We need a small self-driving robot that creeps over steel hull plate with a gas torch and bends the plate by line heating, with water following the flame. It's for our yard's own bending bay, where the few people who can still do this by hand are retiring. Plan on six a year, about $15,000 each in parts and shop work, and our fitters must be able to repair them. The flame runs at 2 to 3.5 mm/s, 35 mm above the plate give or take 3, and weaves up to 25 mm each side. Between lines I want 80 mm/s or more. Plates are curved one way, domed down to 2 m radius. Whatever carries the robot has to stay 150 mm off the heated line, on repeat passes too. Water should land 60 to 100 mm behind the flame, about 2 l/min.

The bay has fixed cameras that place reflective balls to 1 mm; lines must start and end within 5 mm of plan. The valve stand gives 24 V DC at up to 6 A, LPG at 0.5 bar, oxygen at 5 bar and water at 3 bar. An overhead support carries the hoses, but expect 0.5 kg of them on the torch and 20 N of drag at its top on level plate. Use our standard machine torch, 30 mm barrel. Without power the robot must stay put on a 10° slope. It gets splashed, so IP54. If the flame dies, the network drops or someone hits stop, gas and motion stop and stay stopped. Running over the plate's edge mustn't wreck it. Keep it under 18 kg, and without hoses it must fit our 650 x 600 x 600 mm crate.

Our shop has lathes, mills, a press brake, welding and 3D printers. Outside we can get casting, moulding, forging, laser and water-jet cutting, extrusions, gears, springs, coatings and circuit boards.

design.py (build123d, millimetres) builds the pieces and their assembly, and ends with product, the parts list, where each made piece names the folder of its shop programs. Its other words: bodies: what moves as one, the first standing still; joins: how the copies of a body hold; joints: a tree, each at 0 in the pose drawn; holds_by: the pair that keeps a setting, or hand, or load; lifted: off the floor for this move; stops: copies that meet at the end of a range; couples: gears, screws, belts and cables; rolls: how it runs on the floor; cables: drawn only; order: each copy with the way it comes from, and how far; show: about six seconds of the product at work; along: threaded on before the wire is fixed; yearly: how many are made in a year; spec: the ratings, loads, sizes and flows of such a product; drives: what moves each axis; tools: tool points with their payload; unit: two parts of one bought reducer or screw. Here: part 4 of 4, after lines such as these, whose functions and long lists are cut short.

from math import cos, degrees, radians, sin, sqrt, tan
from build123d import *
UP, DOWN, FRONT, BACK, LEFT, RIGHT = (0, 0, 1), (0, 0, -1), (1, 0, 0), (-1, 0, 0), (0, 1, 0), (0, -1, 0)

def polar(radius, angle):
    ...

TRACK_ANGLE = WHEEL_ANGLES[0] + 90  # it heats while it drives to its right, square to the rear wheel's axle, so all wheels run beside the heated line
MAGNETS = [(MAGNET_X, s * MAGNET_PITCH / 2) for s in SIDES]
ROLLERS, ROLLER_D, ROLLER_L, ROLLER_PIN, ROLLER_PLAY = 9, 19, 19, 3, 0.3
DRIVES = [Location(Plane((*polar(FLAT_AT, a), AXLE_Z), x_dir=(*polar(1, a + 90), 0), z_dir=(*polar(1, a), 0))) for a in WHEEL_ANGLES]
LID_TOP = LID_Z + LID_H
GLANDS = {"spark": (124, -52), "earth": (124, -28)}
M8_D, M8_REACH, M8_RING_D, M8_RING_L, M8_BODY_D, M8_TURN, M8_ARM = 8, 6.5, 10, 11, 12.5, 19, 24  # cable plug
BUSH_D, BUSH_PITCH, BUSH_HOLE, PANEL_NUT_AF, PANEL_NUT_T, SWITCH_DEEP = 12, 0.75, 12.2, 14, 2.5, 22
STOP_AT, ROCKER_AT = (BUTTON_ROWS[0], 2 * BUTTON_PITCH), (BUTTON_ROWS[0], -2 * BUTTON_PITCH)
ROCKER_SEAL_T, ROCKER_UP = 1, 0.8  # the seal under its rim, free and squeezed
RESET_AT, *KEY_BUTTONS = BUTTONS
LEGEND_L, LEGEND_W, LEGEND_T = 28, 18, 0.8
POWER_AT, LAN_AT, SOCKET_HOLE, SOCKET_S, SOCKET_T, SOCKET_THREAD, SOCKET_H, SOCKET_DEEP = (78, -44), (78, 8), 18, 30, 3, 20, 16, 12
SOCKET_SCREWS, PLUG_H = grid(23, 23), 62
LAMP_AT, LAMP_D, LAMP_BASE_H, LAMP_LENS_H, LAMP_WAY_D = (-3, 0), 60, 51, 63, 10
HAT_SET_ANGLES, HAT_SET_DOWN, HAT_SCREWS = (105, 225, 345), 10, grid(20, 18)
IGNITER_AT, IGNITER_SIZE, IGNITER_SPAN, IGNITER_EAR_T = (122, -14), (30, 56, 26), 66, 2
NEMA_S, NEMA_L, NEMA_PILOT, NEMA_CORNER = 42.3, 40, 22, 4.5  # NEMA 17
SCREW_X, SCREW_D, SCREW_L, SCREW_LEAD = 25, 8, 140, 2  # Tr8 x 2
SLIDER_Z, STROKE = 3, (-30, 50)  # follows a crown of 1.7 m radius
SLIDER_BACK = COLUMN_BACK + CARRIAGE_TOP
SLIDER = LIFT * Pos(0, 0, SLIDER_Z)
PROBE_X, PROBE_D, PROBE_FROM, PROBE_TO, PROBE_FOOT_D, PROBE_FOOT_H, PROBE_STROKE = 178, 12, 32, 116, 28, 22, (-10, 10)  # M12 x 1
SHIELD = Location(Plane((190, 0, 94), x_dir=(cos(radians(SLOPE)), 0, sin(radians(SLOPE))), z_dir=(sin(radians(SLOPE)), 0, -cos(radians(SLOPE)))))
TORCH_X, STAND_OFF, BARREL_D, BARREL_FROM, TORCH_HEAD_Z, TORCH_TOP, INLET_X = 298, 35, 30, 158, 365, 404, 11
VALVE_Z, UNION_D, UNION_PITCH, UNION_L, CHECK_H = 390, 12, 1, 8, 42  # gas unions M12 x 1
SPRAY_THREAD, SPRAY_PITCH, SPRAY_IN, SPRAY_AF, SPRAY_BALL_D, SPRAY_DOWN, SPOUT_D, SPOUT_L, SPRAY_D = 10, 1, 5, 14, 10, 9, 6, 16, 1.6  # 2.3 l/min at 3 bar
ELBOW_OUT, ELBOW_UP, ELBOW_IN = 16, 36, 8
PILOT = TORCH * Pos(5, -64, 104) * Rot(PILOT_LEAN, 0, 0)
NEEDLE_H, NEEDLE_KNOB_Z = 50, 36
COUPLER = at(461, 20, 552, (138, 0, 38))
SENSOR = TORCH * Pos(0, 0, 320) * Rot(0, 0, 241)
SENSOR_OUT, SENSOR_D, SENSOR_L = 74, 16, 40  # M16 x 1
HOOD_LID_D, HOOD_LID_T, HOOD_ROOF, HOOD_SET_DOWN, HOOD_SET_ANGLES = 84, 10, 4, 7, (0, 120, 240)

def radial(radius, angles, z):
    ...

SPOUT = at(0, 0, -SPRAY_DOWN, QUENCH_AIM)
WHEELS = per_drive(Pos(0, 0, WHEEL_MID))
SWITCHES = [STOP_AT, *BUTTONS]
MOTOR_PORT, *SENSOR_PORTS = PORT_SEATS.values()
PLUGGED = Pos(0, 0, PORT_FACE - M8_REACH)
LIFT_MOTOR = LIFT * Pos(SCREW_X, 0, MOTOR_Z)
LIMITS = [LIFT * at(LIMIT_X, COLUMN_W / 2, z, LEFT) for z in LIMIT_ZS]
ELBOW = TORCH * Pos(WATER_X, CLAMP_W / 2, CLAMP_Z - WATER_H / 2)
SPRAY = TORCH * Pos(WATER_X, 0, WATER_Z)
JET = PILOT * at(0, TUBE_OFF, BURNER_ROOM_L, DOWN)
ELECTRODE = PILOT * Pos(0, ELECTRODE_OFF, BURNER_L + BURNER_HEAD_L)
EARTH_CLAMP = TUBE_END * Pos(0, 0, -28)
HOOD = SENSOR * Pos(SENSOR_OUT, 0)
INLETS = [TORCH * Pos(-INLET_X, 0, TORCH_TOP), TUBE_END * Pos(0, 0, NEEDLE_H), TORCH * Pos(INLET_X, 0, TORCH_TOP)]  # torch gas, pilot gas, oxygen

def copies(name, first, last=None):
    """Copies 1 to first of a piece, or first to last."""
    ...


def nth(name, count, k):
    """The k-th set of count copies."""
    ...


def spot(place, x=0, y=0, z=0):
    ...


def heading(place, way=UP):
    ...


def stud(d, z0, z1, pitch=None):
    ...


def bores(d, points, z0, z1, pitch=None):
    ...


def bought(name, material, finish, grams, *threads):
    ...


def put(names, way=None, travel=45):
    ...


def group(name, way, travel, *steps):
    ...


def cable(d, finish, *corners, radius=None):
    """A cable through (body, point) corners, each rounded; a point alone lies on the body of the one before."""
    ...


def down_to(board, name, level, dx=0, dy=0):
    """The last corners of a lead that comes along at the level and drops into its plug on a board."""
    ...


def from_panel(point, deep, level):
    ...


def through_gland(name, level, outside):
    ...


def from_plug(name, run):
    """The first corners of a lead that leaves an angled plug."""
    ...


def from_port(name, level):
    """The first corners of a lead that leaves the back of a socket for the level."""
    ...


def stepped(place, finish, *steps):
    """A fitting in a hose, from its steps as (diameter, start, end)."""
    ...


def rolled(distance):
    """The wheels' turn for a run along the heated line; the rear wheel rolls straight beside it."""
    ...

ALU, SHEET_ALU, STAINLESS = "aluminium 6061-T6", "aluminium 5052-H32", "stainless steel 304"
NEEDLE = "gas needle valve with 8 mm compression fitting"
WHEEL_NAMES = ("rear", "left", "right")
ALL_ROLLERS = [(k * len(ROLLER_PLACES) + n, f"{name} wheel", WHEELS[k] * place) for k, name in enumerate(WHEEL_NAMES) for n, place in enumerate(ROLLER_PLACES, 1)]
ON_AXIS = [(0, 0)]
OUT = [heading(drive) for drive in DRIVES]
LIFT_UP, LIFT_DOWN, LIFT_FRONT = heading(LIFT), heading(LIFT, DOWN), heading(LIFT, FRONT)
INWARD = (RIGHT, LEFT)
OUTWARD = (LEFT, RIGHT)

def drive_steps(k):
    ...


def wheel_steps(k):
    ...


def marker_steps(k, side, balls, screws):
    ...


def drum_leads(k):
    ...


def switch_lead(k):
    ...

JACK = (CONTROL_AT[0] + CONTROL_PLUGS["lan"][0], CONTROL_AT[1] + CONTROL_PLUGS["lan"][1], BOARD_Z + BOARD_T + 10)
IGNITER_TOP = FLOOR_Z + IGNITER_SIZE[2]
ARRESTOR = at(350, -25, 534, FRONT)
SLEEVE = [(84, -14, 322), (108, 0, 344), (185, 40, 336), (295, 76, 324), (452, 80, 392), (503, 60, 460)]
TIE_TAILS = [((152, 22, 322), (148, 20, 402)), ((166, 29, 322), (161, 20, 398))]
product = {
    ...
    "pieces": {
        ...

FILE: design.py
        "Pilot valve": bought(NEEDLE, "brass", "#5a4a38 metal", 55, *bores(UNION_D, ON_AXIS, NEEDLE_H, NEEDLE_H - UNION_L - 1, UNION_PITCH)), "Pilot knob": bought(NEEDLE, "aluminium", "#6e1c20 paint", 12),
        "Spark electrode": bought("spark electrode M6 x 0.75, ceramic 4 mm", "alumina ceramic", "white glazed ceramic", 6, stud(6, 0, -10, 0.75)),
        "Flame sensor": bought("UV flame sensor M16 x 1 with amplifier, 24 V, NPN", STAINLESS, "stainless steel", 45, stud(SENSOR_D, 0, -SENSOR_L, 1)),
    },
    "bodies": {
        "base": ["Drum-1"],
        **{f"{name} wheel": [*[f"{piece}-{k + 1}" for piece in ("Gear motor shaft", "Key", "Wheel hub", "Inner spacer", "Hub washer", "Hub screw", "Hub cap", "Omni wheel", "Wheel cap")],
                             *nth("Bearing inner ring", 2, k), *nth("Wheel screw", 6, k)] for k, name in enumerate(WHEEL_NAMES)},
        **{f"roller {n}": [f"Roller-{n}"] for n, wheel, place in ALL_ROLLERS},
        "lead screw": ["Lead screw-1"],
        "probe": ["Probe plunger-1"],
        "torch": [name for piece, count in {
            "Carriage": 1, "Slider": 1, "Slider screw": 4, "Lead nut": 1, "Lead nut screw": 3, "Torch link": 2, "Link dowel": 4, "Link bolt": 2, "Link nut": 2, "Torch clamp": 1, "Torch clamp screw": 2,
            "Torch body": 1, "Torch nozzle": 1, "Torch knob": 2, "Gas check valve": 2, "Oxygen check valve": 1, "Water block": 1, "Water block screw": 2, "Water elbow": 1, "Water nozzle": 1,
            "Pilot stay": 1, "Stay screw": 4, "Pilot collar": 1, "Pilot collar screw": 1, "Pilot burner": 1, "Gas jet": 1, "Pilot tube": 1, "Earth clamp": 1,
            "Pilot valve": 1, "Pilot knob": 1, "Spark electrode": 1, "Sensor grip": 1, "Sensor grip screw": 1, "Sensor outrigger": 1, "Outrigger screw": 2, "Hood lid": 1,
            "Hood lid screw": 2, "Sensor hood": 1, "Hood set screw": 3, "Flame sensor": 1}.items() for name in copies(piece, count)],
    },
    "joins": [
        *[[f"Bearing {ring}-{b + 1}", f"{seat}-{b // 2 + 1}", "press"] for ring, seat in (("outer ring", "Bearing housing"), ("inner ring", "Wheel hub")) for b in range(6)],
        *[[f"{seal}-{n}", f"{seat}-{n}", "press"] for seal, seat in (("Shaft seal", "Bearing housing"), ("Hub cap", "Wheel hub")) for n in (1, 2, 3)],
        *[[name, seat, "press"] for seat, names in (("Deck-1", copies("Dowel", 2)), ("Box-1", copies("Lid dowel", 2)), ("Column-1", copies("Column dowel", 4)),
                                                    ("Slider-1", copies("Link dowel", 2)), ("Torch clamp-1", copies("Link dowel", 3, 4))) for name in names],
        *[[name, "Magnet bar-1", "glue"] for name in copies("Traction magnet", len(MAGNETS))],  # potted in epoxy
        *[[f"{side} felt-1", f"{side} marker plate-1", "glue"] for side in ("Left", "Right")],
        *[[name, "Lid-1", "glue"] for name in copies("Legend plate", len(SWITCHES))],  # their adhesive also seals under the buttons
        ["Main switch-1", "Lid-1", "snap"],
        ["Shield cloth-1", "Shield plate-1", "glue"],  # high-temperature silicone
        ["Torch body-1", "Torch clamp-1", "clamp"], ["Torch body-1", "Sensor grip-1", "clamp"], ["Pilot burner-1", "Pilot collar-1", "clamp"], ["Pilot tube-1", "Earth clamp-1", "clamp"],
        ["Pilot tube-1", "Pilot burner-1", "solder"],  # silver-brazed by torch in its socket (BAg-24); a fillet of 0.5 at most clears the electrode's hexagon
        ["Pilot tube-1", "Pilot valve-1", "crimp"],  # a ferrule that the fitting's nut swages onto the tube
    ],
    "joints": [
        *[{"name": f"{name} wheel", "type": "hinge", "on": "base", "moves": f"{name} wheel", "at": spot(WHEELS[k]), "axis": OUT[k]} for k, name in enumerate(WHEEL_NAMES)],
        *[{"name": f"roller {n}", "type": "hinge", "on": wheel, "moves": f"roller {n}", "at": spot(place), "axis": heading(place)} for n, wheel, place in ALL_ROLLERS],
        {"name": "lift", "type": "slide", "on": "base", "moves": "torch", "at": spot(SLIDER, SLIDER_BACK), "axis": LIFT_UP, "range": list(STROKE)},
        {"name": "lead screw", "type": "hinge", "on": "base", "moves": "lead screw", "at": spot(LIFT_MOTOR), "axis": LIFT_UP},
        # The probe's own spring presses it on the plate, which moves it both ways
        # At the probe's lower end the plate has ended on the torch's side, and the controller stops the wheels; from the other edges it keeps them by the markers' position
        {"name": "probe", "type": "slide", "on": "base", "moves": "probe", "at": [PROBE_X, 0, PROBE_FROM], "axis": list(UP), "range": list(PROBE_STROKE), "holds_by": "load", "lifted": True},
    ],
    "stops": [{"joint": "probe", "at": end, "between": ["Probe plunger-1", "Probe barrel-1"]} for end in PROBE_STROKE],
    "couples": [{"follows": "lead screw", "drive": "lift", "ratio": -360 / SCREW_LEAD, "between": ["Lead screw-1", "Lead nut-1"], "unit": True}],
    "drives": [
        *[{"joint": f"{name} wheel", "by": [f"Gear motor-{k + 1}", f"Gear motor shaft-{k + 1}"], "rated": 3, "peak": 3.9, "speed": 120, "brake": True} for k, name in enumerate(WHEEL_NAMES)],
        {"joint": "lift", "by": ["Lift motor-1", "Lead screw-1"], "rated": 100, "peak": 200, "speed": 20},
    ],
    "tools": [{"on": "Torch nozzle-1", "at": [TORCH_X, 0, STAND_OFF], "payload_kg": 0.5}],  # its share of the hoses; the hose support carries the rest
    # All three wheels drive, in any direction and in yaw; this gives the way along the heated line, in which the rear wheel rolls straight
    "rolls": {"along": [*polar(1, TRACK_ANGLE), 0], "wheels": [["rear wheel", *nth("Roller", 2 * ROLLERS, 0)]]},
    # Supply: 24 V DC, 6 A from the valve stand, by the supply plug, main switch and a 6.3 A fuse on the driver board. There is no mains on the robot.
    #   24 V control, 0.3 A: behind a 1 A fuse, by the link cable to the controller board, lamp, flame sensor and limit switches.
    #   5 V, 1 A: converter on the controller board, for the encoders; 3.3 V, 0.25 A: a regulator behind it, for processor, Ethernet, interlock logic and probe.
    #   24 V drives, 4.5 A peak: behind two stop relays in series and a soft start (1.5 A inrush); four DRV8825 drivers and the three wheel brakes.
    #   24 V armed, 0.3 A: behind the same relays and a 1 A fuse; gas relay, and by the interlock cable the igniter.
    # Stop: the relays hold themselves through the stop button and a watchdog, which opens 0.2 s after the processor's last pulse. Once they have dropped (stop, power-up,
    #   hung processor, lost flame, silent network), only the reset button picks them up, and only if their guided contacts show that neither has welded. The controller reads armed, ready and valve line.
    # Gas: the stand's valves spring shut unless the gas relay feeds the valve line (the supply plug's other two poles, 25 mA). Wired logic lets it close only while
    #   the controller asks for gas and the sensor sees a flame, or for one 3 s trial at lighting. If the network is silent or the flame goes out
    #   unasked, the controller withdraws its request and withholds the watchdog's pulses, so that the relays drop and stay off until reset.
    # Wheel motors, 1 A each, and brakes, 0.1 A each: drivers A1 to A3 and one transistor, black leads through the box floor. Lift motor, set to 1.2 A: driver A4, by its socket.
    # Encoders: grey leads to the controller. Limit switches, probe and flame sensor, by their sockets, and five buttons: its inputs. Lamp and igniter: its two transistor outputs.
    #   The 3.3 V probe's lead ends in the only five-pole plug, which doesn't enter the three-pole sockets of the 24 V sensors.
    # Spark: white lead to the electrode, and back by the earth clamp on the pilot tube; both stay in their glands and come off at the torch.
    # Without power each wheel's brake holds 1.6 N m, together at least 44 N or a slope of 18 degrees, and the lead screw locks itself.
    "cables": [
        *[lead for k in range(len(DRIVES)) for lead in drum_leads(k)],
        # Leads from the lid hang in a loop, so that it can be drawn back and stood beside the box
        cable(5, "red plastic", (*POWER_AT, LID_TOP - SOCKET_DEEP), (*POWER_AT, 166), (30, -56, 166), (30, -60, 146), (66, -58, 156), *down_to("driver", "supply", 156)),
        cable(3, "yellow plastic", *from_panel((POWER_AT[0] + 4, POWER_AT[1] + 4), SOCKET_DEEP, 174), (40, -24, 180), (44, 20, 184), *down_to("driver", "valve stand", 160)),
        cable(4, "red plastic", *from_panel(ROCKER_AT, SWITCH_DEEP - ROCKER_UP, 160), (-50, -62, 160), (10, -62, 186), (50, -36, 160), *down_to("driver", "switch", 160)),
        cable(3, "yellow plastic", *from_panel(STOP_AT, SWITCH_DEEP - LEGEND_T, 169), (-100, 64, 169), (-40, 65, 190), (20, 66, 160), *down_to("driver", "stop", 156)),
        cable(3, "yellow plastic", *from_panel(RESET_AT, SWITCH_DEEP - LEGEND_T, 168), (-40, 30, 168), (10, 36, 188), (50, 32, 166), *down_to("driver", "reset", 166)),
        *[cable(4, "grey plastic", *down_to("driver", name, level)[::-1], *down_to("control", name, level)) for name, level in (("link", 146), ("interlock", 153))],
        cable(5, "blue plastic", *from_panel(LAN_AT, SOCKET_DEEP, 171), (10, JACK[1], 171), (JACK[0] + 35, *JACK[1:]), JACK),
        *[cable(1.6, "white plastic", *from_panel(point, SWITCH_DEEP - LEGEND_T, 168), (-70, 12 - 6 * k, 152), *down_to("control", "buttons", 142, dy=5 - 2 * k)) for k, point in enumerate(KEY_BUTTONS)],
        cable(3, "green plastic", *from_panel(LAMP_AT, 0, 176), (-50, 8, 176), *down_to("control", "lamp", 160)),
        cable(3, "orange plastic", (IGNITER_AT[0] - 9, IGNITER_AT[1], IGNITER_TOP), (IGNITER_AT[0] - 9, IGNITER_AT[1], 156), *down_to("control", "igniter", 156)),
        cable(4, "black rubber", spot(LIFT_MOTOR, -NEMA_S / 2 - 4, 0, NEMA_L - 4.5), spot(LIFT_MOTOR, -NEMA_S / 2 - 24, 0, NEMA_L - 4.5), spot(MOTOR_PORT, z=70), spot(MOTOR_PORT * PLUGGED, z=M8_TURN + M8_ARM)),
        cable(4, "black rubber", *from_port("lift motor", 166), (60, 0, 164), *down_to("driver", "lift motor", 164)),
        *[lead for k in range(len(LIMITS)) for lead in switch_lead(k)],
        cable(3.5, "black rubber", (PROBE_X, 0, PROBE_TO), (PROBE_X, 0, 128), (157, 0, 128), *from_plug("probe", 24)[::-1], radius=11),
        cable(3, "black rubber", *from_port("probe", 142), (100, 66, 142), (-96, 64, 142), *down_to("control", "probe", 146)),
        cable(5, "#7f9480 plastic", ("torch", spot(HOOD, z=14)), spot(HOOD, z=68), (205, -66, 312), ("base", (140, -60, 310)), (95, -45, 330), (56, -12, 296), *from_plug("flame", 20)[::-1], radius=22),
        cable(3, "black rubber", *from_port("flame", 175), (-20, 42, 175), (-60, 44, 160), *down_to("control", "flame", 156)),
        cable(10, "#c9c4c8 plastic", ("torch", spot(ELECTRODE, z=12)), spot(ELECTRODE, z=22), (296, -104, 228), radius=35),  # boot of the spark lead
        cable(6, "#e6dcc0 plastic", ("torch", (296, -104, 228)), (293, -106, 252), (232, -92, 250), ("base", (170, -70, 250)), *through_gland("spark", 180, 258),
              (IGNITER_AT[0] + 2, -34, 154), (IGNITER_AT[0] + 2, -34, IGNITER_TOP), radius=24),
        cable(6, "#e6dcc0 plastic", ("torch", spot(EARTH_CLAMP, -13, 0, 8)), spot(EARTH_CLAMP, -13, 0, 50), (228, -92, 268), ("base", (185, -52, 244)), (150, -40, 262), *through_gland("earth", 180, 262),
              (IGNITER_AT[0] + 2, -12, 154), (IGNITER_AT[0] + 2, -12, IGNITER_TOP), radius=24),
        # From here on the lines rise to the overhead hose support, which is not part of the robot; their cut ends ride on base or torch
        *[cable(7, "black rubber", (*point, LID_TOP + PLUG_H), (*point, 300), *SLEEVE, (600, 40 + 8 * k, 524), radius=45) for k, point in enumerate((POWER_AT, LAN_AT))],
        cable(28, "#4b453e fabric", *SLEEVE, radius=90),  # heat sleeve round both cables
        *[cable(4, "grey plastic", *tail) for tail in TIE_TAILS],  # tails of the sleeve's ties
        cable(12, "#d9702a rubber", ("torch", spot(INLETS[0], z=CHECK_H)), (283, -13, 526), spot(ARRESTOR), spot(ARRESTOR, z=340), radius=50),
        *stepped(ARRESTOR, "nickel", (15, 0, 25), (26, 50, 105), (16, 215, 255)),  # flashback arrestor and coupling in the gas hose
        *stepped(ARRESTOR, "brass", (19, 25, 50), (21, 105, 150), (15, 150, 170), (21, 170, 200), (14, 200, 215)),
        cable(10, "#d9702a rubber", ("torch", spot(INLETS[1], z=CHECK_H)), spot(INLETS[1], z=CHECK_H + 30), (250, -58, 461), (275, -30, 540), (373, -20, 602), (488, -15, 616), (582, -15, 616), radius=90),
        cable(13, "#173247 rubber", ("torch", spot(INLETS[2], z=CHECK_H)), (309, 0, 545), (381, 0, 598), (520, 0, 620), (600, 0, 622), radius=90),
        cable(20, "black rubber", ("torch", spot(ELBOW, 0, ELBOW_OUT, ELBOW_UP)), spot(ELBOW, 0, ELBOW_OUT, 66), (318, 62, 280), (337, 62, 385), (368, 50, 500), spot(COUPLER, z=-45), spot(COUPLER, z=150), radius=120),
        *stepped(COUPLER, "#2456a8 plastic", (28, -10, 0), (38, 0, 32)),  # the water hose's coupler
        *stepped(COUPLER, "white plastic", (33, 32, 44), (38, 44, 74), (33, 74, 84), (37, 84, 112), (28, 112, 128)),
    ],
    # Screws of wheels, hubs and lift and the set screws of guard rods and hood get threadlocker; threads that pass through box or lid get thread sealant
    # The lamp cap's set screws go in dry, with a nylon patch, until they just touch the lens
    # The lift cover is bedded in silicone sealant, which also fills the slits at its ends
    "order": [
        put("Drum-1"),
        *[step for k in range(len(DRIVES)) for step in drive_steps(k)],
        *group("underside", DOWN, 30, put("Bottom cover-1"), put("Drum O-ring-1", UP, 10), put([*copies("Skid pad", 4), "Drum drain-1"], DOWN, 10),
               *group("magnets", DOWN, 10, put("Magnet bar-1"), put(copies("Traction magnet", len(MAGNETS)), UP, 15)),
               put(copies("Skid block", 6), UP, 10), put(copies("Skid nut", 12), UP, 10), put(copies("Skid screw", 12), UP)),
        put(copies("Drum screw", 4), DOWN, 30), put("Belly skid-1", DOWN, 10), put(copies("Belly skid screw", 2), DOWN, 30),
        *group("deck", UP, 30, put("Deck-1"), put("Drum O-ring-2", DOWN, 10), put(copies("Dowel", 2), UP, 20)),
        put(copies("Drum screw", 5, 10), UP, 30),
        *[step for k in range(len(DRIVES)) for step in wheel_steps(k)],
        put(copies("Guard rod", 2), BACK, 70), put(copies("Guard rod set screw", 2), UP, 10), put("Cable way O-ring-1", UP, 15),
        *group("handles", UP, 30, put("Handle plate-1"), put(copies("Handle", 2), UP, 20), put(copies("Handle screw", 4), DOWN, 20)),
        *group("box", UP, 40, put("Box-1"), put(copies("Vent plug", 2), BACK, 20), put([*copies("Drain plug", 2), "Cable way O-ring-2"], DOWN, 20), put(copies("Lid dowel", 2), UP, 10),
               put("Sensor socket-4", UP, 20), put("Socket nut-5", DOWN, 15), put("Blanking strip-1", FRONT, 10), put(copies("Blanking strip screw", 2), FRONT, 15)),
        put(copies("Box screw", 4), UP, 70),
        # The lead nut is tightened from below with the slider at the top, next to the motor; the cheeks close on the column from the sides
        # Shield and probe go on while the lift is on the bench: a spanner reaches the lock nut from behind, and the plug is wired once the lead has passed the bridge
        *group("lift", FRONT, 40, put("Column-1"), *[put(nth("Column dowel", 2, k), OUTWARD[k], 20) for k in range(2)],
               put("Rail-1", LIFT_FRONT), put(copies("Rail screw", 5), LIFT_FRONT), put("Carriage-1", LIFT_DOWN, 80),
               put("Slider-1", LIFT_FRONT), put(copies("Slider screw", 4), LIFT_FRONT),
               *group("lift motor", LIFT_UP, 145, put(["Lift motor-1", "Lead screw-1"]), put("Motor plate-1", LIFT_DOWN, 145), put(copies("Lift motor screw", 4), LIFT_DOWN, 20)),
               put(copies("Motor plate screw", 4), LIFT_UP, 55), put("Lead nut-1", LIFT_DOWN, 55), put(copies("Lead nut screw", 3), LIFT_DOWN, 55),
               put("Lift foot-1", LIFT_DOWN, 20), put(copies("Lift foot screw", 4), LIFT_DOWN, 20), put(copies("Limit switch", 2), LEFT, 20),
               put("Lift cover-1", LIFT_FRONT, 30), put(copies("Lift cover screw", 6), LIFT_FRONT, 20), put(copies("Link dowel", 2), LEFT, 20),
               *[step for k in range(2) for step in (put(f"Cheek-{k + 1}", OUTWARD[k], 20), put(nth("Column screw", 2, k), OUTWARD[k], 30))],
               put("Probe bridge-1", DOWN, 30), *[put(nth("Bridge screw", 2, k), OUTWARD[k], 30) for k in range(2)],
               *group("shield", heading(SHIELD), 20, put("Shield plate-1"), put("Shield cloth-1", heading(SHIELD, DOWN), 10), put(copies("Shield spacer", 4), heading(SHIELD, DOWN), 10)),
               put(copies("Shield screw", 4), heading(SHIELD), 20), put(["Probe barrel-1", "Probe plunger-1"], DOWN, 60)),
        put(copies("Cheek screw seal", 4), BACK, 20), put(copies("Cheek screw", 4), BACK, 20),
        put(copies("Standoff", 8), UP, 70), put(["Driver board-1", "Controller board-1"], UP, 60), put(copies("Board screw", 8), UP, 60),
        put("Igniter-1", UP, 60), put(copies("Igniter screw", 2), UP, 60), put("Lid gasket-1", UP, 5),

        # The lid's leads are plugged to boards and igniter while it is held over the box; it goes down behind the leaning column, forward, and onto its dowels
        {"group": "lid", "steps": [
            put("Lid-1"), put([*copies("Legend plate", 7), "Main switch seal-1", *copies("Socket O-ring", 2), "Lamp O-ring-1"], UP, 10),
            put(["Stop button-1", *copies("Push button", 6), "Main switch-1"], UP, 30), put(copies("Panel nut", 7), DOWN),
            put(["Motor socket-1", *copies("Sensor socket", 3)], DOWN), put(copies("Socket nut", 4), UP, 15),
            put(["Supply socket-1", "Network socket-1"], UP, 20), put(copies("Socket screw", 8), UP, 30), put([*copies("Cable gland", len(GLANDS)), "Eye bolt seal-1"], UP, 20),
            put("Eye bolt-1", UP, 20), put("Eye nut-1", DOWN), put(["Lamp base-1", "Lamp lens-1"], UP, 20), put(copies("Lamp screw", 3), DOWN)]},
        {"put": ["@lid"], "path": [[0, 0, 3.5], [-30, 0, 0], [0, 0, 60]]},
        put(copies("Lid screw", 4), UP, 50),
        put("Torch link-1", LEFT, 20),
        *group("torch holder", RIGHT, 40, put("Torch clamp-1"), put(copies("Link dowel", 3, 4), LEFT, 20),
               put("Pilot stay-1", FRONT, 30), put(copies("Stay screw", 2), FRONT, 20), put("Pilot collar-1", BACK, 10), put(nth("Stay screw", 2, 1), FRONT, 20),
               *group("pilot", heading(PILOT), 55, put("Pilot burner-1"), put("Pilot tube-1", heading(PILOT), 20), put("Gas jet-1", heading(JET), 55), put("Spark electrode-1", heading(PILOT), 51),
                      put("Earth clamp-1", UP, 35), put(["Pilot valve-1", "Pilot knob-1"], UP, 20), put("Gas check valve-2", UP, 20)),
               put("Pilot collar screw-1", BACK, 30)),
        put("Torch link-2", RIGHT, 20), put(copies("Link bolt", 2), RIGHT, 30), put(copies("Link nut", 2), LEFT, 15),
        *group("sprayer", DOWN, 40, put("Water block-1"), put("Water elbow-1", LEFT, 20), put("Water nozzle-1", DOWN, 15)), put(copies("Water block screw", 2), DOWN, 30),
        *group("torch", UP, 170, put(["Torch body-1", "Torch nozzle-1", *copies("Torch knob", 2)]), put(["Gas check valve-1", "Oxygen check valve-1"], UP, 20),
               *group("flame watch", DOWN, 310, put("Hood lid-1"), put("Flame sensor-1", UP), put("Sensor hood-1", DOWN, 20),
                      *[put(f"Hood set screw-{k + 1}", heading(HOOD * place), 10) for k, place in enumerate(radial(1, HOOD_SET_ANGLES, 0))],
                      put("Sensor outrigger-1", UP, 20), put(copies("Hood lid screw", 2), UP, 20), put("Sensor grip-1", UP, 20), put(copies("Outrigger screw", 2), DOWN, 20)),
               put("Sensor grip screw-1", heading(SENSOR, LEFT), 35)),
        put(copies("Torch clamp screw", 2), LEFT, 20),
        put(copies("Frame foot", 4), UP, 20), put(copies("Foot screw", 4), UP),
        *group("marker frame", UP, 90, put("Beam-1"),
               *[put(nth("Gusset nut", 2, k) + nth("Beam nut", 2, k), OUTWARD[k], 125) for k in range(2)],
               *[step for k in range(2) for step in (
                   put(f"Gusset-{k + 1}", DOWN, 20), put(nth("Gusset screw", 2, k), DOWN, 40),
                   *group(f"post {k + 1}", DOWN, 40, put(f"Post-{k + 1}"), put(nth("Post nut", 2, 2 * k), DOWN, 65), put(nth("Post nut", 2, 2 * k + 1), UP, 30)),
                   put(nth("Gusset screw", 2, k + 2), INWARD[k], 40))]),
        *[put(nth("Post screw", 2, k), INWARD[k], 30) for k in range(2)],
        *marker_steps(0, "Left", copies("Small marker", 5), copies("Marker screw", 5)),
        *marker_steps(1, "Right", copies("Large marker", 2), copies("Marker screw", 6, 7)),
        put("Lamp cap-1", UP, 30), put("Bar spacer-1", UP, 20),
        *group("flat bar", UP, 20, put("Flat bar-1"), put("Large marker-3", UP, 20), put("Marker screw-8", DOWN, 20)),
        put(copies("Bar screw", 2) + copies("Lamp cap screw", 4), UP, 50),
        *[put(f"Lamp cap set screw-{k + 1}", (*polar(1, angle), 0), 25) for k, angle in enumerate(HAT_SET_ANGLES)],
        put(["Supply plug-1", "Network plug-1", "Motor plug-1", *copies("Sensor plug", 3)], UP, 20), put("Sensor plug-4", DOWN, 20),
    ],
    "show": [
        {"move": {"lift": 45}, "seconds": 1},
        {"move": rolled(-150), "seconds": 1.5},
        {"move": {"lift": 0}, "seconds": 1},
        {"light": True, "seconds": 0.5},
        {"move": rolled(0), "seconds": 2, "steady": True},
        {"move": {"lift": 45}, "seconds": 1},
    ],
    "spec": {"grams": 14000, "volts": 24, "watts": 120, "ip": 54,
             "hot": {"Torch nozzle-1": 250, "Torch body-1": 60, "Pilot burner-1": 250},
             "flows": [{"of": "water", "bar": 3, "in": spot(ELBOW, 0, ELBOW_OUT, ELBOW_UP - 2), "out": spot(SPRAY * SPOUT, z=SPOUT_L - 1), "bore": 1.2},
                       {"of": "gas", "bar": 0.5, "in": spot(INLETS[0], z=CHECK_H - 2), "out": [TORCH_X, 0, STAND_OFF + 2], "bore": 2},
                       {"of": "oxygen", "bar": 5, "in": spot(INLETS[2], z=CHECK_H - 2), "out": [TORCH_X, 0, STAND_OFF + 2], "bore": 2},
                       {"of": "gas", "bar": 0.5, "in": spot(INLETS[1], z=CHECK_H - 2), "out": spot(JET, z=1), "bore": 1}]},
}
